We have a chance at the drive unit for a small wheeled classroom robot. The customer is a big school-kit manufacturer who would take about 200,000 a year and reopens the price every year. It's a cheap-to-middling product, so cost matters a lot. They want a micro metal gearmotor, 150:1 at 6 V, with the mount that holds it and the piece of deck it sits on. The deck is 3 mm thick, smoke-tinted and see-through, with outline and openings to their drawing.

At 6 V it has to do 85 rpm free and 0.118 N m at stall, drawing 2.2 W. It must hold 0.03 N m in normal driving, enough for a 1.8 N push from a 32 mm wheel, and survive 0.177 N m for a moment. Supply is 3 to 9 V over two wires from a 1 A H-bridge that also brakes it. The body is 12 x 10 mm in section, lying flat with the shaft 5 mm above the deck. The shaft is 3 mm, 2.5 over its flat, and the wheel's hub needs 7 mm of it beyond the deck's edge, which is 1.9 mm ahead of the motor's face. Other buyers use two M1.6 threads in that face, 9 mm apart. The solder tags are 1.5 wide and 7 apart. Their line drives 2-56 x 7/16 in screws up through the deck.

Deck aside, stay within 30 mm behind the face, tags included, 30 across, 13 above the deck and 2 below it. Motor and mount together should weigh under 14 g. It's used indoors, and children's fingers mustn't reach the gears once it's mounted. We make small motors and precision parts. Our finest gear hob is module 0.3, and gearboxes are laid together by hand.

The designer's answer:

The hard load is the momentary one. Stall torque rises with voltage, so 0.118 N m at 6 V becomes 0.118 × 9/6 = 0.177 N m at 9 V. That is exactly the survival figure, so the gearbox must bear the motor's own stall on a full supply. Normal driving at 0.03 N m gives 0.03/0.016 = 1.9 N at the rim of a 32 mm wheel.

**150:1 in a 12 x 10 section**

A planetary train would need three stages of about 5.3:1, and with three planets each that is nine planets plus carriers to lay in by hand. Spur gears between plates need about six toothed pieces in all. Four spur stages would have to give 3.5:1 each. At module 0.2 a 10:35 pair has 4.5 mm centres and a wheel of 3.5 mm pitch radius, so a side wheel would reach 8 mm from the middle, and the section's corner is only 7.8 mm away. I take five stages: 12:26, 10:33, 10:36, 13:28 and 10:27, which multiply to 149.7:1. Modules grow from 0.15 at the motor to 0.2 at the output.

The output and the third gear share the centre line, and the second and fourth gears stand 3.7 mm to either side. The third gear idles on the output shaft's inner journal, which saves a pin.

The output wheel's pitch radius is 2.7 mm, so 0.177 N m puts 0.177/0.0027 = 66 N on its teeth. With the wheel 1.7 mm wide I estimate 720 MPa at the root, notch included, and 520 MPa on the wheel before it. That calls for hardened steel, so the gears are 42CrMo4 at 46 HRC.

Our hob decides how they are made. At module 0.3, a 10:15 pair already fills 3.75 mm centres, and at 1.5:1 a stage I'd need thirteen stages. With six toothed pieces per motor, 1.2 million a year, moulding from steel powder carries its tools. It also lets each pinion grow straight out of its wheel, with no gap for a hob to run out. The motor pinion stays soft, because it has to stretch over its shaft.

The fourth gear's teeth reach 5.84 mm from the middle of a section that ends at 6. A closed housing with even a 0.5 mm wall would cut into them, so the gearbox is an open frame of three 0.8 mm brass plates, with bays of 2.2 and 4.4 mm, 9 mm long in all. Two posts are riveted into the rear plate. Their 2.49 mm stems dowel the middle and front plates in 2.5 mm holes, so the gears' centres don't depend on the screws. The middle plate loses a corner to let the second gear's long pinion through, and a half-sheared peg on it centres the third gear until the output journal is in.

The output shaft is hardened 420 stainless. It runs in a brass bush 1.75 mm long and, at the inner end, on a 1.07 mm journal in the middle plate. Taking the output mesh alone, 70 N between the two supports leaves about 25 N on the journal. At 2.45 mm that bends its root with 61 N mm, or about 510 MPa before the notch. The root is drawn as a sharp corner, so it needs a fillet, and the notched stress has to be worked out against the hardened steel's yield. A 3.6 mm collar behind the bush keeps the shaft in.

**A motor for two wires**

A brushless motor would need electronics that the two-wire supply doesn't have, so this one is brushed. At 60% gearbox efficiency, which is an assumption, 0.118 N m asks the rotor for 0.118/(149.7 × 0.6) = 1.3 mN m, and 85 rpm asks for 12,700 rpm.

Three coils of 24 ohm in delta make 16 ohm, and 16.5 with the brushes. At 6 V that is 0.36 A and 2.2 W. At an estimated 3.9 mN m/A it gives 1.4 mN m before friction. At 9 V the stall current is 0.55 A, inside the 1 A bridge. Each pole takes 225 turns of 0.063 mm wire.

The rotor is 8.3 mm across, with seventeen 0.35 mm sheets locked together in the die and coated with 0.1 mm of epoxy. It turns 0.2 mm inside two bonded neodymium magnets, in a deep-drawn steel can with a 0.5 mm wall. Both its bearings are oil-soaked sintered bronze. The front one stands 0.6 mm out of the can and centres the gearbox.

Carbon brushes would last longer but drop more of a 6 V supply, so I use phosphor bronze leaves with silver-palladium contacts on silvered copper segments. The commutator's sleeve and ring are glass-filled PPS, since coil ends are welded and a varistor soldered right beside them. The end cap is moulded nylon and carries the rear bearing and the terminals. The only wires inside are the six coil ends; the customer's two leads go on the tags.

**Holding it to the deck and covering the gears**

A bent angle on the face threads would hang the motor on 2.3 turns of thread, and the open gears would still need a cover. One moulded bracket does both jobs. It straddles the gearbox, closes its top and sides, and leaves the bottom to the deck. Its channel is 9.9 mm high over a 10 mm body, so the roof clamps the gearbox as the feet seat. Screws at 0.08 N m pull about 0.08/(0.2 × 0.00218) = 180 N each. Four ribs between the plates hold it endwise.

The bracket has about 0.7 cm³ of material. In zinc that is nearly 5 g and takes motor and mount past 15 g; in glass-filled nylon it is 1 g. The ears are 18.8 mm apart at the screws, so that the nut pockets draw upward past the walls. The walls have 0.6° of draft, and the channel's mouths are bevelled where the mould halves shut.

The deck is tinted acrylic, laser cut to the customer's drawing.

**Putting it together**

Bought parts are screws, nuts, magnets, winding wire, epoxy powder, varistor, contact tape and the thrust washer.

The core goes on the rotor shaft and is coated. The commutator follows, then the coils are wound and joined. The front bearing, magnets and rotor go into the can. Two pins through the cap hold the brushes open while it closes, and the can's tabs are staked over it. The motor pinion is pressed on with the shaft backed through the cap. From there everything drops in from the front: rear plate with posts and pins, its two screws into the can, two gears, middle plate, sleeves, two gears, output shaft with its wheel, front plate, two screws.

On the deck, the bracket goes over the gearmotor, nuts drop in from above and screws come from below. Those two screws free the unit, and two face screws open the gearbox. The motor itself is staked shut and is replaced whole.

**Against the brief**

- Ratio: met, 149.7:1 against a nominal 150.
- Speed, stall torque and 2.2 W: to be tested. The sums above reach torque and power, and with 0.05 A running free the same 3.9 mN m/A gives 12,700 rpm, but the flux may come out 15% low and the thin can works near saturation, so the turns are set on first samples. They can't mend the torque, as resistance grows with them: at 15% low, 1.4 × 0.85 = 1.2 mN m misses the 1.3, and the magnets must be stronger or the can thicker.
- 0.03 N m in driving: to be tested for life.
- 0.177 N m for a moment: root stresses allow it, with 720 MPa against a yield of about 1,240, to be tested. Flank pressure in the last mesh is high, about 2,500 MPa at the pitch point, and such steel starts to yield there at about 2,100. That pair needs harder or wider teeth. Stall must stay brief, and 9 V leaves no margin. With every play open, I estimate the least contact ratio at 1.07.
- 3 to 9 V, 1 A bridge: met at stall, with 0.55 A, and in braking. A sudden reversal from full speed at 9 V nearly doubles that and can pass 1 A for a moment, so the host must brake first, which the buyer has yet to confirm.
- Section, shaft height, shaft, face threads and tags: met, at 12 x 10 mm, 5 mm, 3 mm with 2.5 over the flat, two M1.6 9 mm apart, and 1.5 wide and 7 apart. The face threads have only 0.8/0.35 = 2.3 turns, so they want a light hand.
- Hub: met, with 8.1 mm of flatted shaft beyond the deck's edge for the 7 needed. A hub forced on pushes the output wheel against the third gear, so it should slide on lightly.
- Room: met, with 25.9 of 30 mm behind the face, 26.8 of 30 across, 11.4 of 13 above the deck and 1.6 of 2 below.
- Mass: about 11.6 g of 14, met by estimate.
- Fingers: met, since the gaps round the gearbox stay under 1 mm and the face's open threads are only 1.6 mm across. Fine dust can still get in.
- Deck: 3 mm thick, met; outline and openings are to be checked against their drawing. Each screw head presses the acrylic with 180/9.3 = 19 MPa, so crazing is to be tested, and washers added if it shows.
- The customer's screws: met, though they stand 5.4 mm past their nuts. Children can touch those ends, so we must ask the buyer for a 1/4 in screw.
- Cost: not costed. Piece and tool prices at 200,000 a year have to be worked out before release.

design.py (build123d, millimetres) builds the pieces and their assembly, and ends with product, the parts list, where each made piece names the folder of its shop programs. Part 1 of 2:

FILE: design.py
"""Micro metal gearmotor 150:1, 6 V, in its clamp bracket on a robot's chassis."""
from math import acos, atan2, cos, degrees, pi, radians, sin, sqrt, tan

from build123d import *


# Gearmotor pieces are built along z, with the motor's face at z = 0 and the output toward +z.
BODY_W, BODY_H = 12, 10  # N20 section
PRESS = 0.04  # interference of bushes, and of what is pressed into nylon
TIGHT = 0.02  # of the front bearing, and of the commutator's stiff plastic
CLOSE = 0.01  # play of the pilots that keep the gears' axes, and interference of the gear pins and the hard output wheel
PLAY = 0.03  # running play, off the shaft
LEAD_IN = 0.1
FLOAT = 0.05  # end float of a gear

# Gearbox frame
PLATE_T, PLATE_R = 0.8, 0.8
REAR_BAY, FRONT_BAY = 2.2, 4.4
MIDDLE_Z = PLATE_T + REAR_BAY
FRONT_Z = MIDDLE_Z + PLATE_T + FRONT_BAY
FACE_Z = FRONT_Z + PLATE_T
POSTS = [(3.8, 2.9), (-3.8, -2.9)]
MOUNTS = [(4.5, 0), (-4.5, 0)]  # N20 face: two M1.6, 9 apart
MOTOR_HOLES = [(3.8, 0), (-3.8, 0)]
THREAD, THREAD_PITCH, TAP_DRILL = 1.6, 0.35, 1.25
SCREW_HOLE, SINK_D = 1.7, 2.6
HEAD_D, HEAD_RIM = 2.4, 0.1  # JCIS 10-70 micro screw, small countersunk head
HEAD_H = HEAD_RIM + (HEAD_D - THREAD) / 2
FACE_SCREW_L, MOTOR_SCREW_L = 3, 2
POST_D, STEM_HOLE, TAIL_HOLE, RIVET_D = 3.1, 2.5, 1.8, 2.3
POST_TAP, POST_DRILL = 3, 3.7
SOCKET_DEPTH, STEM_EDGE = 0.3, 0.05  # the posts' stems dowel the front plate in two sockets
SLEEVE_D, BOSS_HOLE = 3.2, 4.03
SLIP = 0.05  # play of pieces that are laid together by hand
PIN_BORE = {1: 0.75, 2: 0.85, 4: 0.85}  # by gear: its pin is free in this hole
PIN_HOLE = {n: bore - PLAY - CLOSE for n, bore in PIN_BORE.items()}  # and is pressed into this one
PIN_COLLAR = 1.15  # stops the pin on its plate and spaces its gear
PIN_TIP = 0.6  # across a pin's end, before its lead-in
PIN_SUNK = 0.25  # the long pin ends under the face
CORNER_R = 1.45  # room for gear 2's pinion in the middle plate
PILOT_D, PILOT_H, PILOT_DEPTH = 2, 0.3, 0.2  # a peg on the middle plate centres gear 3 until the journal is in, and takes its thrust
BUSH_D, BUSH_PROUD, BUSH_MOUTH, FLANGE_D, FLANGE_T = 4, 0.7, 0.15, 4.6, 0.25

# Output shaft: 3 mm D-shaft, 2.5 over the flat
SHAFT_D, SHAFT_FLAT, SHAFT_OUT, FLAT_L, FLAT_ANGLE = 3, 2.5, 10, 9.2, 156
SEAT_D, SEAT_FLAT, SEAT_CORNER = 2.2, 1.85, 0.3  # the wheel's ground seat, whose flat drives
SHOULDER_D, SHOULDER_T = 3.6, 0.3  # a collar behind the bush stops the wheel and keeps the shaft in
JOURNAL_D, JOURNAL_TIP = 1.1, 0.2
TIP_EDGE = 0.15

# Gear train, 149.7:1. Stage n is the pinion of gear n - 1 (0: the motor's) and the wheel of gear n (5: the output's)
# At 0.177 N m the roots of the last two wheels bear 520 and 720 MPa, notch included; with every play open the least contact ratio is 1.07.
MODULE = {1: 0.15, 2: 0.15, 3: 0.16, 4: 0.18, 5: 0.2}
PRESSURE_ANGLE, BACKLASH = 20, 0.015  # off each tooth
PINION_TEETH = {0: 12, 1: 10, 2: 10, 3: 13, 4: 10}
WHEEL_TEETH = {1: 26, 2: 33, 3: 36, 4: 28, 5: 27}
SHIFT = {1: 0.25, 2: 0.35, 3: 0.35, 4: 0.25, 5: 0.35}  # outward on a stage's pinion; its wheel takes what the centres leave
PINION_ADDENDUM = 0.95  # modules; it leaves a tip land of 0.3 module
# Where each wheel lies and how wide it is, and where each gear's pinion ends
PINION_Z = 0.85
WHEEL_Z = {1: 0.95, 2: 2.25, 3: MIDDLE_Z + PLATE_T + PILOT_H + FLOAT - PILOT_DEPTH, 4: 4.85, 5: 6.15}
WHEEL_T = {1: 0.75, 2: 0.65, 3: 0.7, 4: 1.1, 5: 1.7}
GEAR_END = {0: 1.85, 1: MIDDLE_Z - FLOAT, 2: 4.8, 3: WHEEL_Z[5] - FLOAT, 4: FRONT_Z - FLOAT}
GEAR_BORE = {0: 0.95, 3: JOURNAL_D, **PIN_BORE}
GEAR_STEEL = "alloy steel 42CrMo4"  # moulded from powder in one piece, as the shop's hobs begin at module 0.3
PIN_R, PIN_ANGLE = 3.7, 149  # of gear 2's pin; gear 4's stands opposite, and gear 3 idles on the output's journal
PITCH_SUM = {n: MODULE[n] * (PINION_TEETH[n - 1] + WHEEL_TEETH[n]) / 2 for n in MODULE}
CENTRES = {n: PITCH_SUM[n] if n < 3 else PIN_R for n in MODULE}
FIRST_ANGLE = PIN_ANGLE - degrees(acos((CENTRES[1] ** 2 + PIN_R ** 2 - CENTRES[2] ** 2) / (2 * CENTRES[1] * PIN_R)))

# Can and stator
CAN_T, CAN_L, CAN_BLEND, CAN_EDGE = 0.5, 14, 1, 0.8
BOSS_D, BOSS_H = 4, 0.6  # the front bearing stands out of the can and centres the gearbox
BOSS_FLANGE_D, BOSS_FLANGE_T = 4.8, 0.4  # it stops on the inside of the can's end
NECK_D, NECK_HOLE, NECK_H = THREAD + CAN_T, 1.3, 0.3  # an extruded collar, as high as its hole's metal gives; its thread bears 570 N and the screw pulls 250
DENT_X, DENT_Z = 2.25, -7.4
DENT_L, DENT_W, DENT_DEPTH = 5, 0.7, 0.2
TAB_W, TAB_L = 1.8, 1
INDEX_W, INDEX_L, INDEX_R = 1.6, 1.5, 0.4  # a notch in the lower flat keys the cap
STOP_D, STOP_DEPTH = 0.8, 0.25
MAGNET_Z, MAGNET_L, MAGNET_EDGE = -9.9, 8, 2.7
AIR_GAP, GLUE = 0.2, 0.03
BEARING_D, BEARING_L, REAR_BEARING_Z = 3, 1.2, -15.3
FRONT_BEARING_Z = -CAN_T - BOSS_FLANGE_T

# Rotor
ROTOR_SHAFT, ROTOR_SHAFT_Z, ROTOR_POINT = 1, -16, 0.3  # the point finds the rear bearing
ROTOR_KNURL, KNURL_Z, KNURL_END = 1.03, -13.8, -1.3
ROTOR_BORE = ROTOR_SHAFT  # it passes the journals with their play, and grips only the knurl
ROTOR_FLOAT = 0.1  # each way; oil washer and thrust collar are pressed to gauges from the shaft's end, so the core's height doesn't count
ROTOR_D, HUB_R, POLE_W = 8.3, 1.35, 2.2  # a pole carries 18 microweber, under the steel's knee
SHOE_X, SHOE_ANGLE, SHOE_TIP = 3.05, 48, 0.45
LAMINATIONS, LAMINATION_T, CORE_Z = 17, 0.35, -8.7
CORE_L = LAMINATIONS * LAMINATION_T
LOCK_X, LOCK_D, LOCK_H = 3.2, 0.8, 0.15  # a half-sheared peg on each pole locks the sheets together in the die
COAT_T, BARE_D = 0.1, 1.6  # epoxy on the core's slots and ends, bare at the rim and round the shaft
POLES = [0, 120, 240]
KEY_D, KEY_L = 0.7, 0.6
KEY_R = (POLE_W / 2 + COAT_T + (KEY_D + SLIP) / 2) / sin(radians(60))  # each key lies against two coated poles
COIL_X, COIL_T, WIRE_D = 1.3, 0.85, 0.063  # three coils of 24 ohm in delta: with the brushes 16.5 ohm, 3.9 mN m/A
COLLAR_D, COLLAR_L, WASHER_D, WASHER_T = 2.3, 0.85, 2.2, 0.2  # the collar stands 0.6 off the core, for its gate's stub
CONE_TIP, CONE_L, CONE_Z = 1.8, 0.6, -13.4  # oil washer
GATE_ROOM = 0.5  # under the segments' ends, for the stub of the oil washer's gate
HUB_D, HUB_Z = 2.6, CONE_Z + GATE_ROOM  # commutator sleeve
DISC_D, DISC_Z, DISC_T, RIDGE_W = 4.6, -10.65, 0.8, 0.25
SEGMENT_T, SEGMENT_ANGLE, SEGMENT_Z = 0.15, 100, -13.35
INLAY_T = 0.04  # of silver alloy, flush in the segments' track
TIMING = 30  # from pole to segment: a brush shorts each coil as its pole faces a magnet
RISER_W, RISER_R, HOOK_L = 0.7, 2.8, 0.8
TRACK_D = HUB_D + 2 * SEGMENT_T
RING_D, RING_T = 4.5, 0.8
VARISTOR_D, VARISTOR_BORE, VARISTOR_T = 6.4, 4.6, 0.5
HOT_PLASTIC = "PPS-GF40"  # of sleeve and ring, which bear the heat of welding and soldering on the risers

# End cap and brush gear
CAP_T, CAP_NOTCH_W = 1, 2
CAP_Z = -CAN_L - CAP_T
SPIGOT_L, CAP_WALL, CAP_FLOOR_Z = 2, 0.8, -13.9
CAP_BOSS_D, CAP_BOSS_H, CAP_HOLE = 5, 1.1, 1.3  # through the hole an anvil backs the shaft while its pinion is pressed on
LIP_D = 2.5  # hot staked over the rear bearing
TAG_X, TAG_W = 3.5, 1.5  # N20 solder tags, 1.5 wide and 7 apart
TAG_T, TAG_OUT, TAG_HOLE = 0.3, 1.9, 0.7
TAG_FOOT_W, TAG_TOP_Z = 2.9, -11.6
BARB_W, BARB_L = 0.25, 0.35
BRUSH_T, BRUSH_W, BRUSH_Z = 0.06, 1.2, -13.05
BRUSH_FOOT, BRUSH_OVER, BRUSH_R = 1.2, 0.6, 0.2
BRUSH_SET = 5  # degrees that the leaf is bent further than it sits: 0.3 at the commutator, 0.05 N
CONTACT_T, CONTACT_L = 0.05, 1.2  # silver-palladium tape under each finger
SPREADER, SPREADER_D = (2.3, 1.05), 1  # pointed pins through two holes hold the brushes open while the cap goes on
FINGER_SLOT, FINGER_L = 0.15, 3.2
PEGS, PEG_D, PEG_H, PEG_HOLE = (-0.6, 0.6), 0.5, 0.18, 0.55
PEG_HEAD_D, PEG_HEAD_H = 0.7, 0.06

# Bracket, built upright with its front at y = 0 and its feet at z = 0
BRACKET_W, BRACKET_L, BRACKET_H = 14.8, 11.8, 11.3
BRACKET_R, BRACKET_EDGE, FOOT_EDGE = 1.3, 0.3, 0.25
DRAFT = 0.6
SHUT_OFF, MOUTH_DEPTH = 3, 0.2  # the edges of the channel's two mouths lean as the mould's halves do where they meet
STAND_OFF = 0.1  # the roof meets the gearbox this much before the screws, at 0.08 N m, seat the feet on the chassis
MOULD_PLAY = 0.1  # a side, round the gearbox
EAR_X = 9.4
EAR_R, EAR_T, EAR_BLEND = 4, 2.8, 2.5
POCKET_AF, POCKET_Z, MOUTH_AF, MOUTH_Z = 4.05, 1, 4.9, 2  # each nut drops through a flared mouth onto a solid floor
RIB_W, RIB_H, RIB_LEAD = 1, 0.6, 0.5
BOLT_D, BOLT_PITCH, BOLT_L, BOLT_HOLE = 2.18, 0.454, 11.1, 2.4  # 2-56 UNC x 7/16 in
BOLT_CUP_D, BOLT_CUP = 1.4, 0.15  # the rolled thread leaves the tip hollow
BOLT_HEAD_D, BOLT_HEAD_H = 4.2, 1.6
NUT_AF, NUT_T = 3.97, 1.6  # small pattern, 5/32 in

# Chassis
CHASSIS_T, CHASSIS_R, CHASSIS_HOLE = 3, 1.5, 3.3
CHASSIS_FRONT = -1.9
CHASSIS_LEFT, CHASSIS_RIGHT, CHASSIS_BACK = -27, 35, 42
CUT_OUT = (16.3, 25.5)
CHASSIS_HOLES = [(-16.1, 6.9), (16.1, 6.9), (-21.9, 6.9), (21.9, 6.9), (-19, 2.5), (-15.8, 17.8), (-3.1, 19.4), (0, 32.2)]
WINDOW, WINDOW_W, WINDOW_L, WINDOW_R = (-7.8, 12), 4.2, 8.4, 0.5
SLOT, SLOT_L, SLOT_W = (25.9, 14.8), 10.2, 5
DECK_Z = BOLT_HEAD_H + CHASSIS_T
AXIS_Z = DECK_Z + BODY_H / 2
FOOT_Z = DECK_Z + STAND_OFF

BASE = (Align.CENTER, Align.CENTER, Align.MIN)


def polar(r, angle):
    return r * cos(radians(angle)), r * sin(radians(angle))


AXES = {0: (0, 0), 1: polar(CENTRES[1], FIRST_ANGLE), 2: polar(PIN_R, PIN_ANGLE), 3: (0, 0), 4: polar(PIN_R, PIN_ANGLE + 180), 5: (0, 0)}


def gear_outline(module, teeth, shift, addendum):
    """A spur gear with a tooth on +x: involute flanks from the base circle, and fully rounded roots."""
    pitch, pressure, step = module * teeth / 2, radians(PRESSURE_ANGLE), 360 / teeth
    base, tip = pitch * cos(pressure), pitch + module * (addendum + shift)
    half = (module * (pi / 2 + 2 * shift * tan(pressure)) - BACKLASH) / (2 * pitch) + tan(pressure) - pressure
    flank = [(r, degrees(half - tan(a := acos(base / r)) + a)) for r in (base, base + 0.4 * (tip - base), tip)]
    foot, land = flank[0][1], flank[-1][1]
    with BuildLine() as tooth:
        ThreePointArc(*[polar(r, -a) for r, a in flank])
        Line(polar(tip, -land), polar(tip, land))
        ThreePointArc(*[polar(r, a) for r, a in reversed(flank)])
        TangentArc(polar(base, foot), polar(base, step - foot), tangent=polar(-1, foot))
    return Face(Wire([edge.rotate(Axis.Z, k * step) for k in range(teeth) for edge in tooth.edges()]))


def pinion_outline(n):
    return gear_outline(MODULE[n + 1], PINION_TEETH[n], SHIFT[n + 1], PINION_ADDENDUM)


def wheel_outline(n):
    return gear_outline(MODULE[n], WHEEL_TEETH[n], (CENTRES[n] - PITCH_SUM[n]) / MODULE[n] - SHIFT[n], 1)


def section(inset=0):
    """The motor's flat-sided section."""
    with BuildSketch() as shape:
        Circle(BODY_W / 2 - inset)
        Rectangle(2 * BODY_W, BODY_H - 2 * inset, mode=Mode.INTERSECT)
        fillet([v for v in shape.vertices() if abs(v.Y) > 1], max(CAN_BLEND - inset, 0.3))
    return shape.sketch


def half_section(points):
    """A closed half section of (radius, z), to revolve about z."""
    with BuildSketch(Plane.XZ) as shape:
        Polygon(*points, align=None)
    return shape.sketch


def pin_profile(points):
    return half_section([(0, 0), *points, (0, points[-1][1])])


def ring_profile(outer, bore, length):
    """A ring whose bore has a lead-in at z = 0."""
    r = bore / 2
    return half_section([(r, LEAD_IN), (r + LEAD_IN, 0), (outer / 2, 0), (outer / 2, length), (r, length)])


def plate_outline():
    with BuildSketch() as shape:
        RectangleRounded(BODY_W, BODY_H, PLATE_R)
    return shape.sketch


def led_hole(diameter):
    """A through hole whose mouth has a lead-in."""
    CounterSinkHole(diameter / 2, diameter / 2 + LEAD_IN, counter_sink_angle=90)


def from_behind(*places):
    return Locations(*[Pos(*at) * Rot(180, 0, 0) for at in places])


# Gearbox frame

def make_front_plate():
    with BuildPart() as plate:
        extrude(plate_outline(), PLATE_T)
        with from_behind((0, 0)):
            led_hole(BUSH_D)
        with Locations(*MOUNTS):
            Hole(THREAD / 2)
        for n in (2, 4):
            with from_behind(AXES[n]):
                led_hole(PIN_BORE[n])
        with Locations(*[(*at, PLATE_T) for at in POSTS]):
            CounterSinkHole(SCREW_HOLE / 2, SINK_D / 2, counter_sink_angle=90)
        with from_behind(*POSTS):
            Hole(STEM_HOLE / 2, SOCKET_DEPTH)
    return plate.part


def middle_outline():
    """One corner is cut away for the long pinion of gear 2."""
    with BuildSketch() as shape:
        Rectangle(BODY_W, BODY_H)
        with Locations((AXES[2][0] + CORNER_R, AXES[2][1] - CORNER_R)):
            Rectangle(BODY_W, BODY_H, align=(Align.MAX, Align.MIN), mode=Mode.SUBTRACT)
        inner = shape.vertices().sort_by_distance((0, 0, 0))[0]
        corners = [v for v in shape.vertices() if v != inner]
        fillet(corners, PLATE_R)
        fillet(shape.vertices().sort_by_distance((0, 0, 0))[0], CORNER_R)
    return shape.sketch


def make_middle_plate():
    with BuildPart() as plate:
        extrude(middle_outline(), PLATE_T)
        Cylinder(PILOT_D / 2, PILOT_H, align=BASE, mode=Mode.SUBTRACT)  # the peg is half sheared
        with Locations((0, 0, PLATE_T)):
            Cylinder(PILOT_D / 2, PILOT_H, align=BASE)
        with Locations((0, 0, PLATE_T + PILOT_H)):
            led_hole(JOURNAL_D)
        with from_behind(*POSTS):
            led_hole(STEM_HOLE)
        with from_behind(AXES[1]):
            led_hole(PIN_BORE[1])
        with Locations(AXES[4]):
            Hole(PIN_HOLE[4] / 2)
    return plate.part


def make_rear_plate():
    with BuildPart() as plate:
        extrude(plate_outline(), PLATE_T)
        for n in (1, 2):
            with Locations(AXES[n]):
                Hole(PIN_HOLE[n] / 2)
        with Locations(*[(*at, PLATE_T) for at in MOTOR_HOLES]):
            CounterSinkHole(SCREW_HOLE / 2, SINK_D / 2, counter_sink_angle=90)
        with from_behind((0, 0)):
            led_hole(BOSS_HOLE)
        with from_behind(*POSTS):
            CounterSinkHole(TAIL_HOLE / 2, RIVET_D / 2, counter_sink_angle=90)
    return plate.part


POST_L = FRONT_Z + SOCKET_DEPTH - SLIP
STEM_D, SLEEVE_BORE = STEM_HOLE - CLOSE, STEM_HOLE + SLIP
RIVET_H = (RIVET_D - TAIL_HOLE) / 2


def post_profile(tail):
    """Tail, shoulder for the middle plate, and the stem that dowels both plates and carries the sleeve."""
    stem, point = STEM_D / 2, TAP_DRILL / 2 / tan(radians(59))
    return half_section([*tail, (POST_D / 2, PLATE_T), (POST_D / 2, MIDDLE_Z), (stem, MIDDLE_Z), (stem, POST_L - STEM_EDGE), (stem - STEM_EDGE, POST_L),
                         (THREAD / 2, POST_L), (THREAD / 2, POST_L - POST_TAP), (TAP_DRILL / 2, POST_L - POST_TAP), (TAP_DRILL / 2, POST_L - POST_DRILL), (0, POST_L - POST_DRILL - point)])


def make_post():
    with BuildPart() as post:
        revolve(post_profile([(0, 0), (RIVET_D / 2, 0), (TAIL_HOLE / 2, RIVET_H), (TAIL_HOLE / 2, PLATE_T)]), Axis.Z)
    return post.part


def make_spacer_sleeve():
    with BuildPart() as sleeve:
        revolve(ring_profile(SLEEVE_D, SLEEVE_BORE, FRONT_BAY), Axis.Z)
    return sleeve.part


PIN_Z = {1: SLIP, 2: SLIP, 4: MIDDLE_Z + SLIP}
PIN_END = {1: MIDDLE_Z + PLATE_T - SLIP, 2: FACE_Z - PIN_SUNK, 4: FACE_Z}


def gear_pin_points(n):
    """A pin with a lead-in at both ends, and a collar between its plate and its gear."""
    r, collar, length = (PIN_BORE[n] - PLAY) / 2, PIN_COLLAR / 2, PIN_END[n] - PIN_Z[n]
    start, end = PLATE_T - SLIP, WHEEL_Z[n] - FLOAT - PIN_Z[n]
    return [(PIN_TIP / 2, 0), (r, LEAD_IN), (r, start), (collar, start), (collar, end), (r, end), (r, length - LEAD_IN), (PIN_TIP / 2, length)]


def make_gear_pin(n):
    with BuildPart() as pin:
        revolve(pin_profile(gear_pin_points(n)), Axis.Z)
    return pin.part


BUSH_L = FLANGE_T + PLATE_T + BUSH_PROUD


def make_output_bush():
    r, bore = (BUSH_D + PRESS) / 2, SHAFT_D / 2
    with BuildPart() as bush:
        revolve(half_section([(bore, LEAD_IN), (bore + LEAD_IN, 0), (FLANGE_D / 2, 0), (FLANGE_D / 2, FLANGE_T), (r, FLANGE_T), (r, BUSH_L - LEAD_IN), (r - LEAD_IN, BUSH_L),
                              (bore + BUSH_MOUTH, BUSH_L), (bore, BUSH_L - BUSH_MOUTH)]), Axis.Z)
    return bush.part


def cross_recess(span, arm):
    with BuildSketch() as shape:
        Rectangle(span, arm)
        Rectangle(arm, span)
        RegularPolygon(arm * 1.4, 4)
    return shape.sketch


def make_micro_screw(length):
    """Countersunk M1.6 with a cross recess; the head's top is at z = 0."""
    with BuildPart() as recess:
        extrude(cross_recess(1.6, 0.3), -0.7)
        Cone(0.25, 0.8, 0.7, align=(Align.CENTER, Align.CENTER, Align.MAX), mode=Mode.INTERSECT)
    with BuildPart() as screw:
        revolve(half_section([(0, 0), (HEAD_D / 2, 0), (HEAD_D / 2, -HEAD_RIM), (THREAD / 2, -HEAD_H), (THREAD / 2, 0.15 - length), (THREAD / 2 - 0.15, -length), (0, -length)]), Axis.Z)
        add(recess.part, mode=Mode.SUBTRACT)
    return screw.part


# Gear train

def make_motor_pinion():
    teeth = pinion_outline(0)
    with BuildPart() as pinion:
        extrude(teeth, GEAR_END[0] - PINION_Z)
        with from_behind((0, 0)):
            CounterSinkHole(GEAR_BORE[0] / 2, (GEAR_BORE[0] + LEAD_IN) / 2, counter_sink_angle=90)
    return pinion.part


PILOT_HOLE = PILOT_D + 2 * SLIP


def make_compound_gear(n):
    """Wheel and pinion in one piece; the wheel's free face is at z = 0. Gear 3 has a recess for the middle plate's peg, and takes its journal from the front."""
    wheel, pinion, length = wheel_outline(n), pinion_outline(n), GEAR_END[n] - WHEEL_Z[n]
    with BuildPart() as gear:
        extrude(wheel, WHEEL_T[n])
        extrude(Pos(0, 0, WHEEL_T[n]) * pinion, length - WHEEL_T[n])
        if n == 3:
            with from_behind((0, 0)):
                Hole(PILOT_HOLE / 2, PILOT_DEPTH)
            chamfer(gear.faces().sort_by(Axis.Z)[0].inner_wires()[0].edges(), LEAD_IN)
            with Locations((0, 0, length)):
                led_hole(GEAR_BORE[n])
        else:
            with from_behind((0, 0)):
                led_hole(GEAR_BORE[n])
    return gear.part


SHAFT_END = FACE_Z + SHAFT_OUT
SHANK_Z = FRONT_Z - FLANGE_T - FLOAT
SHOULDER_Z = SHANK_Z - SHOULDER_T
SEAT_L = SHOULDER_Z - WHEEL_Z[5]
JOURNAL_Z = MIDDLE_Z + PILOT_H


def seat_hole():
    """The wheel's D bore. Its round grips the seat; its flat has play, which leaves room for rounded corners."""
    with BuildSketch() as shape:
        Circle(SEAT_D / 2)
        with Locations((SEAT_FLAT - SEAT_D / 2 + PLAY, 0)):
            Rectangle(SEAT_D, SEAT_D, align=(Align.MIN, Align.CENTER), mode=Mode.SUBTRACT)
        fillet(shape.vertices().group_by(Axis.X)[-1], SEAT_CORNER)
    return shape.sketch


def make_output_wheel():
    teeth, bore = wheel_outline(5), seat_hole()
    with BuildPart() as wheel:
        extrude(teeth, WHEEL_T[5])
        extrude(bore, WHEEL_T[5], mode=Mode.SUBTRACT)
        with Locations((0, 0, WHEEL_T[5])):  # room for the shaft's collar
            Hole(SHOULDER_D / 2 + SLIP, WHEEL_T[5] - SEAT_L)
        chamfer(wheel.faces().filter_by(Plane.XY).sort_by(Axis.Z)[1].inner_wires()[0].edges(), LEAD_IN)
    return wheel.part


def make_output_shaft():
    r, seat, journal = (SHAFT_D - PLAY) / 2, (SEAT_D + CLOSE) / 2, (JOURNAL_D - PLAY) / 2
    with BuildPart() as shaft:
        revolve(half_section([(0, JOURNAL_Z), (journal - JOURNAL_TIP, JOURNAL_Z), (journal, JOURNAL_Z + JOURNAL_TIP), (journal, WHEEL_Z[5]),  # inner journal
                              (seat - LEAD_IN, WHEEL_Z[5]), (seat, WHEEL_Z[5] + LEAD_IN), (seat, SHOULDER_Z),  # seat
                              (SHOULDER_D / 2, SHOULDER_Z), (SHOULDER_D / 2, SHANK_Z),  # collar
                              (r, SHANK_Z), (r, SHAFT_END - TIP_EDGE), (r - TIP_EDGE, SHAFT_END), (0, SHAFT_END)]), Axis.Z)
        with Locations((SHAFT_FLAT - SHAFT_D / 2, 0, SHAFT_END - FLAT_L)):
            Box(SHAFT_D, SHAFT_D, FLAT_L, align=(Align.MIN, Align.CENTER, Align.MIN), mode=Mode.SUBTRACT)
        with Locations((SEAT_FLAT - SEAT_D / 2, 0, WHEEL_Z[5])):
            Box(SHAFT_D, SHAFT_D, SEAT_L, align=(Align.MIN, Align.CENTER, Align.MIN), mode=Mode.SUBTRACT)
    return shaft.part


# Can and stator

def can_body(inset, length):
    with BuildPart() as body:
        with BuildSketch(Plane.XY.offset(-inset)):
            add(section(inset))
        extrude(amount=inset - length)
        fillet(body.edges().group_by(Axis.Z)[-1], CAN_EDGE - inset)
    return body.part


def drawn_can(length=CAN_L):
    """The can as it is drawn, with two collars extruded inward for the screws."""
    outside, inside = can_body(0, length), can_body(CAN_T, length + 1)
    with BuildPart() as can:
        add(outside)
        add(inside, mode=Mode.SUBTRACT)
        with Locations(*[(*at, -CAN_T - NECK_H) for at in MOTOR_HOLES]):
            Cylinder(NECK_D / 2, NECK_H, align=BASE)
        with Locations(*MOTOR_HOLES):
            Hole(NECK_HOLE / 2, CAN_T + NECK_H)
    return can.part


def index(play=0):
    """The notch in the can's rim, or the cap's key in it, on the outside of the lower flat."""
    with BuildSketch(Plane.XZ.offset(BODY_H / 2)) as shape:
        with Locations((0, -CAN_L)):
            Rectangle(INDEX_W - 2 * play, INDEX_L - play, align=(Align.CENTER, Align.MIN))
        fillet(shape.vertices().group_by(Axis.Y)[-1], INDEX_R - play)
    return shape.sketch


def tapped_can():
    drawn, notch = drawn_can(), index()
    with BuildPart() as can:
        add(drawn)
        Hole(BOSS_D / 2, CAN_T)
        with Locations(*MOTOR_HOLES):
            Hole(THREAD / 2, MOTOR_SCREW_L)
        extrude(notch, -2 * CAN_T, mode=Mode.SUBTRACT)
    return can.part


def dent(width, depth):
    """A round-bottomed groove along z, open to +y at y = 0."""
    r = (width ** 2 / 4 + depth ** 2) / (2 * depth)
    with BuildPart() as groove:
        with BuildSketch(Plane.XZ):
            SlotOverall(DENT_L - width + 2 * r, 2 * r, rotation=90)
            split(bisect_by=Plane.YZ)
        revolve(axis=Axis.Z)
    return Pos(0, r - depth) * groove.part


def make_can():
    dents = [Rot(0, 0, turn) * Pos(x, BODY_H / 2, DENT_Z) for turn in (0, 180) for x in (-DENT_X, DENT_X)]
    drawn, groove = tapped_can(), dent(DENT_W, DENT_DEPTH)
    with BuildPart() as can:
        add(drawn)
        with Locations(*[at * Pos(0, -CAN_T) for at in dents]):  # the dents stand inward between the magnets
            add(split(groove, Plane.XZ.offset(-0.02), Keep.TOP, mode=Mode.PRIVATE))
        with Locations(*dents):
            add(groove, mode=Mode.SUBTRACT)
        with Locations(*[Rot(0, 0, turn) * Pos(BODY_W / 2 - STOP_DEPTH, 0, MAGNET_Z + MAGNET_L + STOP_D / 2) * Rot(0, 90, 0) for turn in (0, 180)]):
            with Locations((0, 0, -CAN_T)):  # a half-sheared stop for each magnet
                Cylinder(STOP_D / 2, CAN_T, align=BASE)
            Cylinder(STOP_D / 2, CAN_T, align=BASE, mode=Mode.SUBTRACT)
        with Locations((0, 0, -CAN_L)):  # two tabs of the rim are staked over the cap
            Box(2 * BODY_W, TAB_W, TAB_L, align=BASE, mode=Mode.SUBTRACT)
        with BuildSketch(Plane.XY.offset(TAB_L - CAN_L)):
            Circle(BODY_W / 2)
            Circle(BODY_W / 2 - TAB_L, mode=Mode.SUBTRACT)
            Rectangle(2 * BODY_W, TAB_W - 0.1, mode=Mode.INTERSECT)
        extrude(amount=-CAN_T)
    return can.part


def make_magnet():
    with BuildPart() as magnet:
        with BuildSketch():
            add(section(CAN_T + GLUE))
            Circle(ROTOR_D / 2 + AIR_GAP, mode=Mode.SUBTRACT)
            with Locations((MAGNET_EDGE, 0)):
                Rectangle(BODY_W, BODY_W, align=(Align.MIN, Align.CENTER), mode=Mode.INTERSECT)
        extrude(amount=MAGNET_L)
    return magnet.part


def make_front_bearing():
    """Flanged, and pressed through the can's end from inside; the can's outer face is at z = 0."""
    r, bore, flange = (BOSS_D + TIGHT) / 2, ROTOR_SHAFT / 2, BOSS_FLANGE_D / 2
    with BuildPart() as bearing:
        revolve(half_section([(bore, FRONT_BEARING_Z + LEAD_IN), (bore + LEAD_IN, FRONT_BEARING_Z), (flange, FRONT_BEARING_Z), (flange, -CAN_T), (r, -CAN_T),
                              (r, BOSS_H - LEAD_IN), (r - LEAD_IN, BOSS_H), (bore, BOSS_H)]), Axis.Z)
    return bearing.part


def make_rotor_bearing():
    with BuildPart() as bearing:
        Cylinder((BEARING_D + PRESS) / 2, BEARING_L, align=BASE)
        Hole(ROTOR_SHAFT / 2)
        chamfer(bearing.edges().filter_by(GeomType.CIRCLE), LEAD_IN)
    return bearing.part


# Rotor

ROTOR_SHAFT_L = GEAR_END[0] - ROTOR_SHAFT_Z
COLLAR_Z = FRONT_BEARING_Z - ROTOR_FLOAT - WASHER_T - COLLAR_L


def rotor_shaft_points():
    """Two ground journals, and between them a rolled knurl, with a ramp at each end, under all that the rotor carries."""
    r, knurl, start, end = (ROTOR_SHAFT - PLAY) / 2, ROTOR_KNURL / 2, KNURL_Z - ROTOR_SHAFT_Z, KNURL_END - ROTOR_SHAFT_Z
    return [(r - ROTOR_POINT, 0), (r, ROTOR_POINT), (r, start - LEAD_IN), (knurl, start), (knurl, end), (r, end + LEAD_IN), (r, ROTOR_SHAFT_L - LEAD_IN), (r - LEAD_IN, ROTOR_SHAFT_L)]


def make_rotor_shaft():
    with BuildPart() as shaft:
        revolve(pin_profile(rotor_shaft_points()), Axis.Z)
    return shaft.part


def lamination_outline():
    """Three T-shaped poles; the commutator's keys lie in the forks between them."""
    tip, under = polar(ROTOR_D / 2, SHOE_ANGLE), polar(ROTOR_D / 2 - SHOE_TIP, SHOE_ANGLE)
    with BuildSketch() as pole:
        with BuildLine():
            ThreePointArc((tip[0], -tip[1]), (ROTOR_D / 2, 0), tip)
            side = [tip, under, (SHOE_X, POLE_W / 2 + COIL_T), (SHOE_X, POLE_W / 2), (0, POLE_W / 2)]
            Polyline(*side, *[(x, -y) for x, y in reversed(side)])
        make_face()
    with BuildSketch() as shape:
        Circle(HUB_R)
        with PolarLocations(0, len(POLES)):
            add(pole.sketch)
    return shape.sketch


LOCKS = [polar(LOCK_X, pole) for pole in POLES]


def make_lamination():
    """Three pegs below press into the pits of the next sheet."""
    down = (Align.CENTER, Align.CENTER, Align.MAX)
    with BuildPart() as lamination:
        extrude(lamination_outline(), LAMINATION_T)
        Hole(ROTOR_BORE / 2)
        with Locations(*LOCKS):
            Cylinder((LOCK_D + CLOSE) / 2, LOCK_H, align=down)
            with Locations((0, 0, LAMINATION_T)):
                Hole(LOCK_D / 2, LOCK_H)
    return lamination.part


def make_end_lamination():
    """The first sheet of each core has holes in place of pegs, which parts it from the core before."""
    with BuildPart() as lamination:
        extrude(lamination_outline(), LAMINATION_T)
        Hole(ROTOR_BORE / 2)
        with Locations(*LOCKS):
            Hole(LOCK_D / 2)
    return lamination.part


def make_core_coat():
    """Epoxy powder, fused onto the core; it rounds the edges that the wire is wound over."""
    iron = lamination_outline()
    with BuildPart() as coat:
        with BuildSketch(Plane.XY.offset(-COAT_T)):
            add(iron)
            offset(amount=COAT_T, kind=Kind.INTERSECTION)
            Circle(ROTOR_D / 2 - COAT_T, mode=Mode.INTERSECT)
        extrude(amount=CORE_L + 2 * COAT_T)
        ends = coat.faces().filter_by(Plane.XY).edges().filter_by(GeomType.LINE)
        fillet([e for e in ends if Vector(e.center().X, e.center().Y).length < SHOE_X], COAT_T)  # along the poles' flanks
        extrude(iron, CORE_L, mode=Mode.SUBTRACT)
        Hole(BARE_D / 2)
    return coat.part


def make_coil():
    """225 turns round the coated pole on +x, centred on z = 0."""
    w, h = POLE_W + 2 * COAT_T, CORE_L + 2 * COAT_T
    with BuildPart() as coil:
        with BuildSketch(Plane.YZ.offset(COIL_X)):
            RectangleRounded(w + 2 * COIL_T, h + 2 * COIL_T, COIL_T + COAT_T)
        extrude(amount=SHOE_X - COAT_T - COIL_X)
        fillet(coil.edges().group_by(Axis.X)[0] + coil.edges().group_by(Axis.X)[-1], 0.3)
        with BuildSketch(Plane.YZ):
            RectangleRounded(w, h, COAT_T)
        extrude(amount=SHOE_X, mode=Mode.SUBTRACT)
    return coil.part


def make_thrust_collar():
    with BuildPart() as collar:
        revolve(ring_profile(COLLAR_D, ROTOR_BORE, COLLAR_L), Axis.Z)
    return collar.part


def make_thrust_washer():
    with BuildPart() as washer:
        Cylinder(WASHER_D / 2, WASHER_T, align=BASE)
        Hole(ROTOR_SHAFT / 2)
    return washer.part


def make_oil_washer():
    """Keeps the bearing's oil off the commutator; its cone guides the brushes onto the track. The base is at z = 0."""
    r = ROTOR_BORE / 2
    with BuildPart() as washer:
        revolve(half_section([(r, LEAD_IN), (r + LEAD_IN, 0), (TRACK_D / 2, 0), (CONE_TIP / 2, CONE_L), (r, CONE_L)]), Axis.Z)
    return washer.part


def make_commutator_sleeve():
    with BuildPart() as sleeve:
        with Locations((0, 0, HUB_Z)):
            Cylinder(HUB_D / 2, CORE_Z - COAT_T - HUB_Z, align=BASE)
        with Locations((0, 0, DISC_Z)):
            Cylinder(DISC_D / 2, DISC_T, align=BASE)
        with BuildSketch(Plane.XY.offset(DISC_Z + DISC_T)):  # webs, which tie the keys to the hub
            with PolarLocations(0, len(POLES), 60):
                Rectangle(KEY_R, KEY_D, align=(Align.MIN, Align.CENTER))
        extrude(amount=CORE_Z - COAT_T - DISC_Z - DISC_T)
        with BuildSketch(Plane.XY.offset(DISC_Z + DISC_T)):  # keys, which set the timing
            with PolarLocations(KEY_R, len(POLES), 60):
                Circle(KEY_D / 2)
        extrude(amount=CORE_Z + KEY_L - DISC_Z - DISC_T)
        with BuildSketch(Plane.XY.offset(DISC_Z)):  # ridges, which part the segments and carry the ring
            with PolarLocations(0, len(POLES), TIMING + 60):
                Rectangle(TRACK_D, RIDGE_W, align=(Align.MIN, Align.CENTER))
            Circle(TRACK_D / 2, mode=Mode.INTERSECT)
        extrude(amount=-SEGMENT_T - RING_T)
        Hole((ROTOR_KNURL - TIGHT) / 2, -HUB_Z)
    return sleeve.part


def segment_profile(start, hook):
    """Along the sleeve from start, up its disc, and forward over the disc's rim."""
    t, inner, top = SEGMENT_T, HUB_D / 2, DISC_Z - SEGMENT_T
    with BuildSketch() as shape:
        Polygon((inner, start), (inner + t, start), (inner + t, top), (RISER_R, top), (RISER_R, top + hook), (RISER_R - t, top + hook), (RISER_R - t, DISC_Z), (inner, DISC_Z), align=None)
        for corner, r in (((inner + t, top), t), ((inner, DISC_Z), 2 * t), ((RISER_R, top), 2 * t), ((RISER_R - t, DISC_Z), t)):
            fillet(shape.vertices().sort_by_distance((*corner, 0))[0], r)
    return Plane.XZ * shape.sketch


def make_segment():
    """The curved contact face on +x, with a riser and a hook for the coils' ends."""
    profile, face_end = segment_profile(SEGMENT_Z, HOOK_L), DISC_Z - 2 * SEGMENT_T
    with BuildPart() as segment:
        revolve(Rot(0, 0, -SEGMENT_ANGLE / 2) * profile, Axis.Z, SEGMENT_ANGLE)
        with BuildSketch(Plane.XY.offset(face_end)):
            Circle(2 * RISER_R)
            Rectangle(2 * RISER_R + 1, RISER_W, mode=Mode.SUBTRACT)
        extrude(amount=2 * HOOK_L, mode=Mode.SUBTRACT)
    return segment.part


def make_retaining_ring():
    with BuildPart() as ring:
        Cylinder(RING_D / 2, RING_T, align=BASE)
        with Locations((0, 0, RING_T)):
            CounterSinkHole((TRACK_D - TIGHT) / 2, TRACK_D / 2 + SEGMENT_T, counter_sink_angle=90)
    return ring.part


def make_varistor():
    with BuildPart() as ring:
        Cylinder(VARISTOR_D / 2, VARISTOR_T, align=BASE)
        Hole(VARISTOR_BORE / 2)
    return ring.part


# End cap and brush gear

def moulded_cap():
    rim, back, ledge = -CAN_L + SPIGOT_L, TAG_X + TAG_T / 2, TAB_L - CAN_L
    key = index(SLIP)
    with BuildPart() as cap:
        with BuildSketch(Plane.XY.offset(CAP_Z)):
            add(section())
        extrude(amount=CAP_T)
        fillet(cap.edges().group_by(Axis.Z)[0], 0.2)
        with BuildSketch(Plane.XY.offset(-CAN_L)):  # spigot
            add(section(CAN_T + SLIP / 2))
        extrude(amount=SPIGOT_L)
        chamfer(cap.edges().group_by(Axis.Z)[-1], 0.2)
        extrude(key, -CAN_T - SLIP)
        with BuildSketch(Plane.XY.offset(CAP_Z)):  # bearing boss
            Circle(CAP_BOSS_D / 2)
        extrude(amount=-CAP_BOSS_H, taper=3)
        with BuildSketch(Plane.XY.offset(CAP_FLOOR_Z)) as room:  # brush room, with a pillar behind each terminal
            add(section(CAN_T + SLIP + CAP_WALL))
            with Locations((back + BODY_W / 2, 0), (-back - BODY_W / 2, 0)):
                Rectangle(BODY_W, CAP_NOTCH_W + 2 * CAP_WALL, mode=Mode.SUBTRACT)
            fillet([v for v in room.vertices() if abs(v.X) > TAG_X], 0.2)
        extrude(amount=rim - CAP_FLOOR_Z, mode=Mode.SUBTRACT)
        with BuildSketch(Plane.XY.offset(ledge)):  # notches for the can's tabs
            Rectangle(2 * BODY_W, CAP_NOTCH_W)
            Rectangle(BODY_W - 2 * TAB_L - 0.3, CAP_NOTCH_W, mode=Mode.SUBTRACT)
        extrude(amount=CAP_Z - ledge, mode=Mode.SUBTRACT)
        with Locations((0, 0, CAP_FLOOR_Z)):  # bearing seat
            CounterBoreHole(CAP_HOLE / 2, BEARING_D / 2, CAP_FLOOR_Z - REAR_BEARING_Z, CAP_FLOOR_Z - CAP_Z + CAP_BOSS_H)
        with BuildSketch(Plane.XY.offset(CAP_FLOOR_Z)):  # terminal slots
            with Locations((TAG_X, 0), (-TAG_X, 0)):
                Rectangle(TAG_T, TAG_W - PRESS)
        extrude(amount=CAP_Z - CAP_FLOOR_Z, mode=Mode.SUBTRACT)
        with Locations(*[(k * SPREADER[0], k * SPREADER[1], CAP_FLOOR_Z) for k in (-1, 1)]):
            Hole(SPREADER_D / 2, CAP_FLOOR_Z - CAP_Z + CAP_BOSS_H)
    return cap.part


LIP_T = CAP_FLOOR_Z - REAR_BEARING_Z - BEARING_L


def make_end_cap():
    moulded = moulded_cap()
    with BuildPart() as cap:
        add(moulded)
        with BuildSketch(Plane.XY.offset(CAP_FLOOR_Z)):  # the staked lip
            Circle(BEARING_D / 2)
            Circle(LIP_D / 2, mode=Mode.SUBTRACT)
        extrude(amount=-LIP_T)
    return cap.part


TAG_L = CAP_FLOOR_Z - CAP_Z + TAG_OUT
TAG_FOOT_L = TAG_TOP_Z - CAP_FLOOR_Z


def terminal_outline():
    """The tag points to -y from the shoulder that stops on the cap's floor."""
    with BuildSketch() as shape:
        Rectangle(TAG_FOOT_W, TAG_FOOT_L, align=(Align.CENTER, Align.MIN))
        fillet(shape.vertices().group_by(Axis.Y)[-1], 0.3)
        with Locations((0, (TAG_W / 2 - TAG_L) / 2 + TAG_W / 4)):
            SlotOverall(TAG_L + TAG_W, TAG_W, rotation=90)
    return shape.sketch


PEG_PLACES = [(x, BRUSH_Z + BRUSH_W / 2 - CAP_FLOOR_Z) for x in PEGS]


def stamped_terminal():
    """Two half-sheared pegs take the brush's foot."""
    outline, down = terminal_outline(), (Align.CENTER, Align.CENTER, Align.MAX)
    with BuildPart() as terminal:
        extrude(outline, TAG_T)
        with Locations((0, TAG_W / 2 - TAG_L)):
            Hole(TAG_HOLE / 2)
        with Locations(*PEG_PLACES):
            Cylinder(PEG_D / 2, PEG_H, align=down)
            with Locations((0, 0, TAG_T)):
                Cylinder(PEG_D / 2, PEG_H, align=down, mode=Mode.SUBTRACT)
    return terminal.part


def make_terminal():
    """As set: the pegs are riveted over the brush, and both edges of the tag are staked against the cap's back."""
    stamped, edge, back = stamped_terminal(), TAG_W / 2, CAP_Z - CAP_FLOOR_Z
    with BuildPart() as terminal:
        add(stamped)
        for mode, side, y in ((Mode.ADD, 1, back), (Mode.SUBTRACT, -1, back - BARB_L)):
            with BuildSketch():
                Polygon((edge, y), (edge, y - BARB_L), (edge + side * BARB_W, y), align=None)
                mirror(about=Plane.YZ)
            extrude(amount=TAG_T, dir=(0, 0, 1), mode=mode)
        with Locations(*[(*at, -BRUSH_T) for at in PEG_PLACES]):
            Cylinder(PEG_D / 2, PEG_H, align=(Align.CENTER, Align.CENTER, Align.MAX), mode=Mode.SUBTRACT)
            Cylinder(PEG_HEAD_D / 2, PEG_HEAD_H, align=(Align.CENTER, Align.CENTER, Align.MAX))
    return terminal.part


BRUSH_X = TAG_X - TAG_T / 2
FINGER_W = (BRUSH_W - 2 * FINGER_SLOT) / 3
LEAF_Y = TRACK_D / 2 + CONTACT_T


def make_brush():
    """A foot on the terminal and a leaf of three fingers that press their contacts on the commutator."""
    t, track = BRUSH_T, LEAF_Y
    with BuildPart() as brush:
        with BuildSketch() as side:
            Polygon((BRUSH_X, -BRUSH_FOOT), (BRUSH_X, track + t), (-BRUSH_OVER, track + t), (-BRUSH_OVER, track), (BRUSH_X - t, track), (BRUSH_X - t, -BRUSH_FOOT), align=None)
            fillet(side.vertices().sort_by_distance((BRUSH_X, track + t, 0))[0], BRUSH_R + t)
            fillet(side.vertices().sort_by_distance((BRUSH_X - t, track, 0))[0], BRUSH_R)
        extrude(amount=BRUSH_W)
        with Locations(*[(-BRUSH_OVER, track, BRUSH_W / 2 + k * (FINGER_W + FINGER_SLOT) / 2) for k in (-1, 1)]):
            Box(2 * FINGER_L, 1, FINGER_SLOT, mode=Mode.SUBTRACT)
        with Locations(*[Pos(BRUSH_X, y, BRUSH_W / 2) * Rot(0, 90, 0) for y in PEGS]):
            Hole(PEG_HOLE / 2, 2 * t)
    return brush.part


def make_contact():
    with BuildPart() as contact:
        Box(CONTACT_L, CONTACT_T, FINGER_W, align=(Align.CENTER, Align.MIN, Align.MIN))
    return contact.part


# Bracket and chassis

EARS = [(EAR_X, EAR_R), (-EAR_X, EAR_R)]
CHANNEL_W, CHANNEL_H = BODY_W + 2 * MOULD_PLAY, BODY_H - STAND_OFF


def bracket_outside():
    wall = BRACKET_W / 2 - EAR_T * tan(radians(DRAFT))
    with BuildPart() as blend:  # the ears sweep up into the walls
        with BuildSketch(Plane.XY.offset(EAR_T - 0.1)):
            with Locations(*EARS):
                Circle(EAR_R - 0.06)
        extrude(amount=EAR_BLEND + 0.1, taper=DRAFT)
        with BuildSketch(Plane.XZ):
            with Locations(*[(k * (wall - 0.05 + BRACKET_W / 2), EAR_T - 0.01 + BRACKET_H / 2) for k in (-1, 1)]):
                RectangleRounded(BRACKET_W, BRACKET_H, EAR_BLEND)
        extrude(amount=-BRACKET_L, mode=Mode.SUBTRACT)
    with BuildPart() as outside:
        with BuildSketch():
            Rectangle(BRACKET_W, BRACKET_L, align=(Align.CENTER, Align.MIN))
        extrude(amount=BRACKET_H, taper=DRAFT)
        fillet(outside.edges().group_by(Axis.Z)[-1].filter_by(Axis.Y), BRACKET_R)
        ends = outside.faces().sort_by(Axis.Y)
        fillet([e for f in (ends[0], ends[-1]) for e in f.edges() if e.center().Z > 1], BRACKET_EDGE)
        with BuildSketch():
            with Locations((0, EAR_R)):
                SlotCenterToCenter(2 * EAR_X, 2 * EAR_R)
        extrude(amount=EAR_T, taper=DRAFT)
        add(blend.part)
    return outside.part


def bracket_ribs():
    """Behind the front plate and ahead of the rear plate; their lower ends slope toward the plates as a lead-in."""
    high, low, inner = CHANNEL_H, 2 * FOOT_EDGE, CHANNEL_W / 2 - RIB_H
    lean = (high - low) * tan(radians(DRAFT))
    side = [(0, high), (lean, low + 2 * RIB_LEAD), (lean + RIB_LEAD, low), (RIB_W - lean, low), (RIB_W, high)]
    with BuildPart() as ribs:
        with BuildSketch(Plane.YZ):
            Polygon(*[(PLATE_T + MOULD_PLAY + y, z) for y, z in side], align=None)
            Polygon(*[(FRONT_Z - MOULD_PLAY - y, z) for y, z in reversed(side)], align=None)
        extrude(amount=BRACKET_W / 2, both=True)
        with BuildSketch(Plane.XZ):
            Polygon((inner + lean, low), (inner, high), (-inner, high), (-inner - lean, low), align=None)
        extrude(amount=-BRACKET_L, mode=Mode.SUBTRACT)
    return ribs.part


def channel_mouths():
    """A narrow bevel on each wall's end, widest at the foot, that runs out under the roof."""
    lean = CHANNEL_H * tan(radians(DRAFT))
    flare = CHANNEL_H * tan(radians(SHUT_OFF)) - lean
    with BuildPart() as mouths:
        for z, half, y in ((0, CHANNEL_W / 2 + lean, MOUTH_DEPTH), (CHANNEL_H, CHANNEL_W / 2, lean)):
            with BuildSketch(Plane.XY.offset(z)):
                side = [(half + 2 * flare, y - 2 * MOUTH_DEPTH), (half, y)]
                Polygon(*side, *[(-x, y) for x, y in reversed(side)], align=None)
        loft(ruled=True)
        mirror(about=Plane.XZ.offset(-BRACKET_L / 2))
    return mouths.part


def bracket_channel():
    """The room for the gearbox, which four ribs hold endwise."""
    high, half, ribs, mouths = CHANNEL_H, CHANNEL_W / 2, bracket_ribs(), channel_mouths()
    lean = high * tan(radians(DRAFT))
    with BuildPart() as channel:
        with BuildSketch(Plane.XZ.offset(1)):
            side = [(half + lean + FOOT_EDGE, 0), (half + lean, FOOT_EDGE), (half, high)]
            Polygon(*side, *[(-x, z) for x, z in reversed(side)], align=None)
        extrude(amount=-BRACKET_L - 2)
        add(mouths)
        add(ribs, mode=Mode.SUBTRACT)
    return channel.part

def nut_pockets():
    """Hexagons that are open to the top, each over its screw's hole; the bracket's wall is their inner flat."""
    slope = 2 * tan(radians(DRAFT))
    rows = [(POCKET_Z, POCKET_AF), (MOUTH_Z, POCKET_AF + slope * (MOUTH_Z - POCKET_Z)), (EAR_T, MOUTH_AF), (EAR_T + EAR_BLEND, MOUTH_AF + slope * EAR_BLEND)]
    with BuildPart() as pocket:
        for z, across in rows:
            with BuildSketch(Plane.XY.offset(z)):
                RegularPolygon(across / 2, 6, major_radius=False, rotation=30)
        loft(ruled=True)
        Cylinder(BOLT_HOLE / 2, POCKET_Z, align=BASE)
    with BuildPart() as pockets:
        with Locations(*EARS):
            add(pocket.part)
        with BuildSketch():
            Rectangle(BRACKET_W, BRACKET_L, align=(Align.CENTER, Align.MIN))
        extrude(amount=BRACKET_H, taper=DRAFT, mode=Mode.SUBTRACT)
    return pockets.part


def make_bracket():
    outside, rooms = bracket_outside(), [bracket_channel(), nut_pockets()]
    with BuildPart() as bracket:
        add(outside)
        for room in rooms:
            add(room, mode=Mode.SUBTRACT)
    return bracket.part


def make_bracket_screw():
    """Pan head; the face that bears is at z = 0."""
    with BuildPart() as recess:
        with BuildSketch(Plane.XY.offset(BOLT_HEAD_H)):
            add(cross_recess(2.6, 0.5))
        extrude(amount=-1.2)
        with Locations((0, 0, BOLT_HEAD_H - 1.2)):
            Cone(0.4, 1.3, 1.2, align=BASE, mode=Mode.INTERSECT)
    with BuildPart() as screw:
        Cylinder(BOLT_HEAD_D / 2, BOLT_HEAD_H, align=BASE)
        fillet(screw.edges().group_by(Axis.Z)[-1], 0.8)
        Cylinder(BOLT_D / 2, BOLT_L, align=(Align.CENTER, Align.CENTER, Align.MAX))
        chamfer(screw.edges().group_by(Axis.Z)[0], 0.25)
        with Locations((0, 0, -BOLT_L)):
            Cone(BOLT_CUP_D / 2, BOLT_CUP_D / 4, BOLT_CUP, align=BASE, mode=Mode.SUBTRACT)
        add(recess.part, mode=Mode.SUBTRACT)
    return screw.part


def make_nut():
    r, corner = NUT_AF / 2 - 0.05, NUT_AF / sqrt(3) + 0.05
    drop = (corner - r) * tan(radians(30))
    with BuildPart() as nut:
        with BuildSketch():
            RegularPolygon(NUT_AF / 2, 6, major_radius=False, rotation=30)
        extrude(amount=NUT_T)
        revolve(half_section([(BOLT_D / 2, 0), (r, 0), (corner, drop), (corner, NUT_T - drop), (r, NUT_T), (BOLT_D / 2, NUT_T)]), Axis.Z, mode=Mode.INTERSECT)
    return nut.part


def make_chassis():
    with BuildPart() as chassis:
        with BuildSketch() as plan:
            Polygon((CHASSIS_LEFT, CHASSIS_FRONT), (CHASSIS_RIGHT, CHASSIS_FRONT), (CHASSIS_RIGHT, CUT_OUT[1]), CUT_OUT, (CUT_OUT[0], CHASSIS_BACK), (CHASSIS_LEFT, CHASSIS_BACK), align=None)
            fillet(plan.vertices(), CHASSIS_R)
            with Locations(WINDOW):
                RectangleRounded(WINDOW_W, WINDOW_L, WINDOW_R, mode=Mode.SUBTRACT)
            with Locations(SLOT):
                SlotOverall(SLOT_L, SLOT_W, mode=Mode.SUBTRACT)
        extrude(amount=CHASSIS_T)
        with Locations(*CHASSIS_HOLES):
            Hole(CHASSIS_HOLE / 2)
        with Locations(*EARS):
            Hole(BOLT_HOLE / 2)
    return chassis.part


def mesh_angles():
    """How each gear stands, so that every tooth faces a gap."""
    angles = {5: FLAT_ANGLE}
    for n in sorted(WHEEL_TEETH, reverse=True):
        toward = degrees(atan2(AXES[n - 1][1] - AXES[n][1], AXES[n - 1][0] - AXES[n][0]))
        phase = (toward - angles[n]) * WHEEL_TEETH[n] / 360 % 1
        angles[n - 1] = (toward + 180 - (0.5 - phase) * 360 / PINION_TEETH[n - 1]) % (360 / PINION_TEETH[n - 1])
    return angles


MOTOR = Pos(0, FACE_Z, AXIS_Z) * Rot(90, 0, 0)
ANGLES = mesh_angles()


def on_axis(n, z):
    return MOTOR * Pos(*AXES[n], z) * Rot(0, 0, ANGLES[n])


def spot(place):
    return list(place.position)


if __name__ == "__main__":
    post, sleeve, face_screw, motor_screw = make_post(), make_spacer_sleeve(), make_micro_screw(FACE_SCREW_L), make_micro_screw(MOTOR_SCREW_L)
    magnet, lamination, coil, segment = make_magnet(), make_lamination(), make_coil(), make_segment()
    terminal, brush, contact, bolt, nut = make_terminal(), make_brush(), make_contact(), make_bracket_screw(), make_nut()
    halves = [MOTOR * Rot(0, 0, turn) for turn in (0, 180)]
    assembly = Compound(children=[
        Pos(0, 0, BOLT_HEAD_H) * make_chassis(),  # Chassis-1
        Pos(0, 0, FOOT_Z) * make_bracket(),  # Bracket-1
        *[Pos(*at, BOLT_HEAD_H) * Rot(180, 0, 0) * bolt for at in EARS],  # Bracket screw
        *[Pos(*at, FOOT_Z + POCKET_Z) * nut for at in EARS],  # Nut
        MOTOR * make_rear_plate(),  # Rear plate-1
        MOTOR * Pos(0, 0, MIDDLE_Z) * make_middle_plate(),  # Middle plate-1
        MOTOR * Pos(0, 0, FRONT_Z) * make_front_plate(),  # Front plate-1
        *[MOTOR * Pos(*at) * post for at in POSTS],  # Post
        *[MOTOR * Pos(*at, MIDDLE_Z + PLATE_T) * sleeve for at in POSTS],  # Spacer sleeve
        *[MOTOR * Pos(*at, FACE_Z) * Rot(0, 0, 15) * face_screw for at in POSTS],  # Face screw
        *[MOTOR * Pos(*at, PLATE_T) * motor_screw for at in MOTOR_HOLES],  # Motor screw
        MOTOR * Pos(*AXES[1], PIN_Z[1]) * make_gear_pin(1),  # Short pin-1
        MOTOR * Pos(*AXES[2], PIN_Z[2]) * make_gear_pin(2),  # Long pin-1
        MOTOR * Pos(*AXES[4], PIN_Z[4]) * make_gear_pin(4),  # Front pin-1
        MOTOR * Pos(0, 0, FRONT_Z - FLANGE_T) * make_output_bush(),  # Output bush-1
        on_axis(5, 0) * make_output_shaft(),  # Output shaft-1
        on_axis(5, WHEEL_Z[5]) * make_output_wheel(),  # Output wheel-1
        on_axis(4, WHEEL_Z[4]) * make_compound_gear(4),  # Fourth gear-1
        on_axis(3, WHEEL_Z[3]) * make_compound_gear(3),  # Third gear-1
        on_axis(2, WHEEL_Z[2]) * make_compound_gear(2),  # Second gear-1
        on_axis(1, WHEEL_Z[1]) * make_compound_gear(1),  # First gear-1
        on_axis(0, PINION_Z) * make_motor_pinion(),  # Motor pinion-1
        MOTOR * make_can(),  # Can-1
        *[half * Pos(0, 0, MAGNET_Z) * magnet for half in halves],  # Magnet
        MOTOR * make_front_bearing(),  # Front bearing-1
        MOTOR * Pos(0, 0, REAR_BEARING_Z) * make_rotor_bearing(),  # Rotor bearing-1
        on_axis(0, ROTOR_SHAFT_Z) * make_rotor_shaft(),  # Rotor shaft-1
        on_axis(0, CORE_Z) * make_end_lamination(),  # End lamination-1
        *[on_axis(0, CORE_Z + k * LAMINATION_T) * lamination for k in range(1, LAMINATIONS)],  # Lamination
        on_axis(0, CORE_Z) * make_core_coat(),  # Core coat-1
        *[on_axis(0, CORE_Z + CORE_L / 2) * Rot(0, 0, pole) * coil for pole in POLES],  # Coil
        on_axis(0, COLLAR_Z) * make_thrust_collar(),  # Thrust collar-1
        on_axis(0, COLLAR_Z + COLLAR_L) * make_thrust_washer(),  # Thrust washer-1
        on_axis(0, CONE_Z) * Rot(180, 0, 0) * make_oil_washer(),  # Oil washer-1
        on_axis(0, 0) * make_commutator_sleeve(),  # Commutator sleeve-1
        *[on_axis(0, 0) * Rot(0, 0, pole + TIMING) * segment for pole in POLES],  # Segment
        on_axis(0, DISC_Z - SEGMENT_T - RING_T) * make_retaining_ring(),  # Retaining ring-1
        on_axis(0, DISC_Z - SEGMENT_T - VARISTOR_T) * make_varistor(),  # Varistor-1
        MOTOR * make_end_cap(),  # End cap-1
        *[half * Pos(BRUSH_X, 0, CAP_FLOOR_Z) * Plane.YZ.location * terminal for half in halves],  # Terminal
        *[half * Pos(0, 0, BRUSH_Z) * brush for half in halves],  # Brush
        *[half * Pos(0, TRACK_D / 2, BRUSH_Z + k * (FINGER_W + FINGER_SLOT)) * contact for half in halves for k in range(3)],  # Contact
    ])

    def made(name, material, finish, **more):
        return {name: {"folder": name.lower().replace(" ", "_"), "material": material, "finish": finish, **more}}

    def thread(male, d, pitch, start, end, at=(0, 0)):
        return {"male": male, "d": d, "pitch": pitch, "from": [*at, start], "to": [*at, end]}

    def copies(name, count):
        return [f"{name}-{k + 1}" for k in range(count)]

    def put(names, way, travel=25):
        return {"put": names if isinstance(names, list) else [names], "from": way, "travel": travel}

    def first(name):
        return {"put": [name]}

    def lead(pole, side):
        """From a coil's rear end to the hook of a segment."""
        start, end, r = pole + side * 5, pole + TIMING + 60 + side * 60, RISER_R + 0.5
        round_rotor = [(r, pole + angle, DISC_Z + DISC_T - 0.05 * k) for k, angle in enumerate((15,) if side < 0 else (25, 60, 95, 130))]
        way = [(RISER_R, start - 10, CORE_Z - COAT_T - COIL_T), *round_rotor, (RISER_R, end, DISC_Z + DISC_T / 2)]
        points = [(on_axis(0, z) * Pos(*polar(radius, angle))).position for radius, angle, z in way]
        heads = [(points[min(k + 1, len(points) - 1)] - points[max(k - 1, 0)]).normalized() for k in range(len(points))]
        return {"d": WIRE_D, "finish": "copper", "through": [["rotor", list(p), list(h)] for p, h in zip(points, heads)]}

    FRONT, BACK, ABOVE, BELOW = [0, -1, 0], [0, 1, 0], [0, 0, 1], [0, 0, -1]
    ORDINALS = {1: "First", 2: "Second", 3: "Third", 4: "Fourth"}
    BODY = {0: "rotor", **{n: f"gear {n}" for n in ORDINALS}, 5: "output"}
    PINION = {0: "Motor pinion-1", **{n: f"{word} gear-1" for n, word in ORDINALS.items()}}
    WHEEL = {**{n: f"{word} gear-1" for n, word in ORDINALS.items()}, 5: "Output wheel-1"}
    stack, segments = ["End lamination-1", *copies("Lamination", LAMINATIONS - 1)], copies("Segment", 3)
    contacts = {1: copies("Contact", 6)[:3], 2: copies("Contact", 6)[3:]}

    product = {
        "name": "Micro metal gearmotor 150:1 with bracket",
        "yearly": 200000,
        "pieces": {
            **made("Chassis", "acrylic", "#767e77 plastic"),
            **made("Bracket", "PA6-GF30", "black plastic"),
            "Bracket screw": {"bought": "pan head screw 2-56 UNC x 7/16 in, with locking patch", "material": "steel", "finish": "zinc steel", "threads": [thread(True, BOLT_D, BOLT_PITCH, 0, -BOLT_L)]},
            "Nut": {"bought": "hexagon nut 2-56 UNC, small pattern 5/32 in", "material": "steel", "finish": "zinc steel", "threads": [thread(False, BOLT_D, BOLT_PITCH, 0, NUT_T)]},
            **made("Rear plate", "brass C260", "brass"),
            **made("Middle plate", "brass C260", "brass"),
            **made("Front plate", "brass C260", "brass"),
            **made("Post", "brass C260", "brass", set=True),
            **made("Spacer sleeve", "brass C360", "brass"),
            "Face screw": {"bought": "countersunk cross recess micro screw M1.6x3, JCIS 10-70 small head, with locking patch", "material": "steel", "finish": "nickel", "threads": [thread(True, THREAD, THREAD_PITCH, -HEAD_H, -FACE_SCREW_L)]},
            "Motor screw": {"bought": "countersunk cross recess micro screw M1.6x2, JCIS 10-70 small head, with locking patch", "material": "steel", "finish": "nickel", "threads": [thread(True, THREAD, THREAD_PITCH, -HEAD_H, -MOTOR_SCREW_L)]},
            **made("Short pin", "stainless steel 420", "stainless steel"),
            **made("Long pin", "stainless steel 420", "stainless steel"),
            **made("Front pin", "stainless steel 420", "stainless steel"),
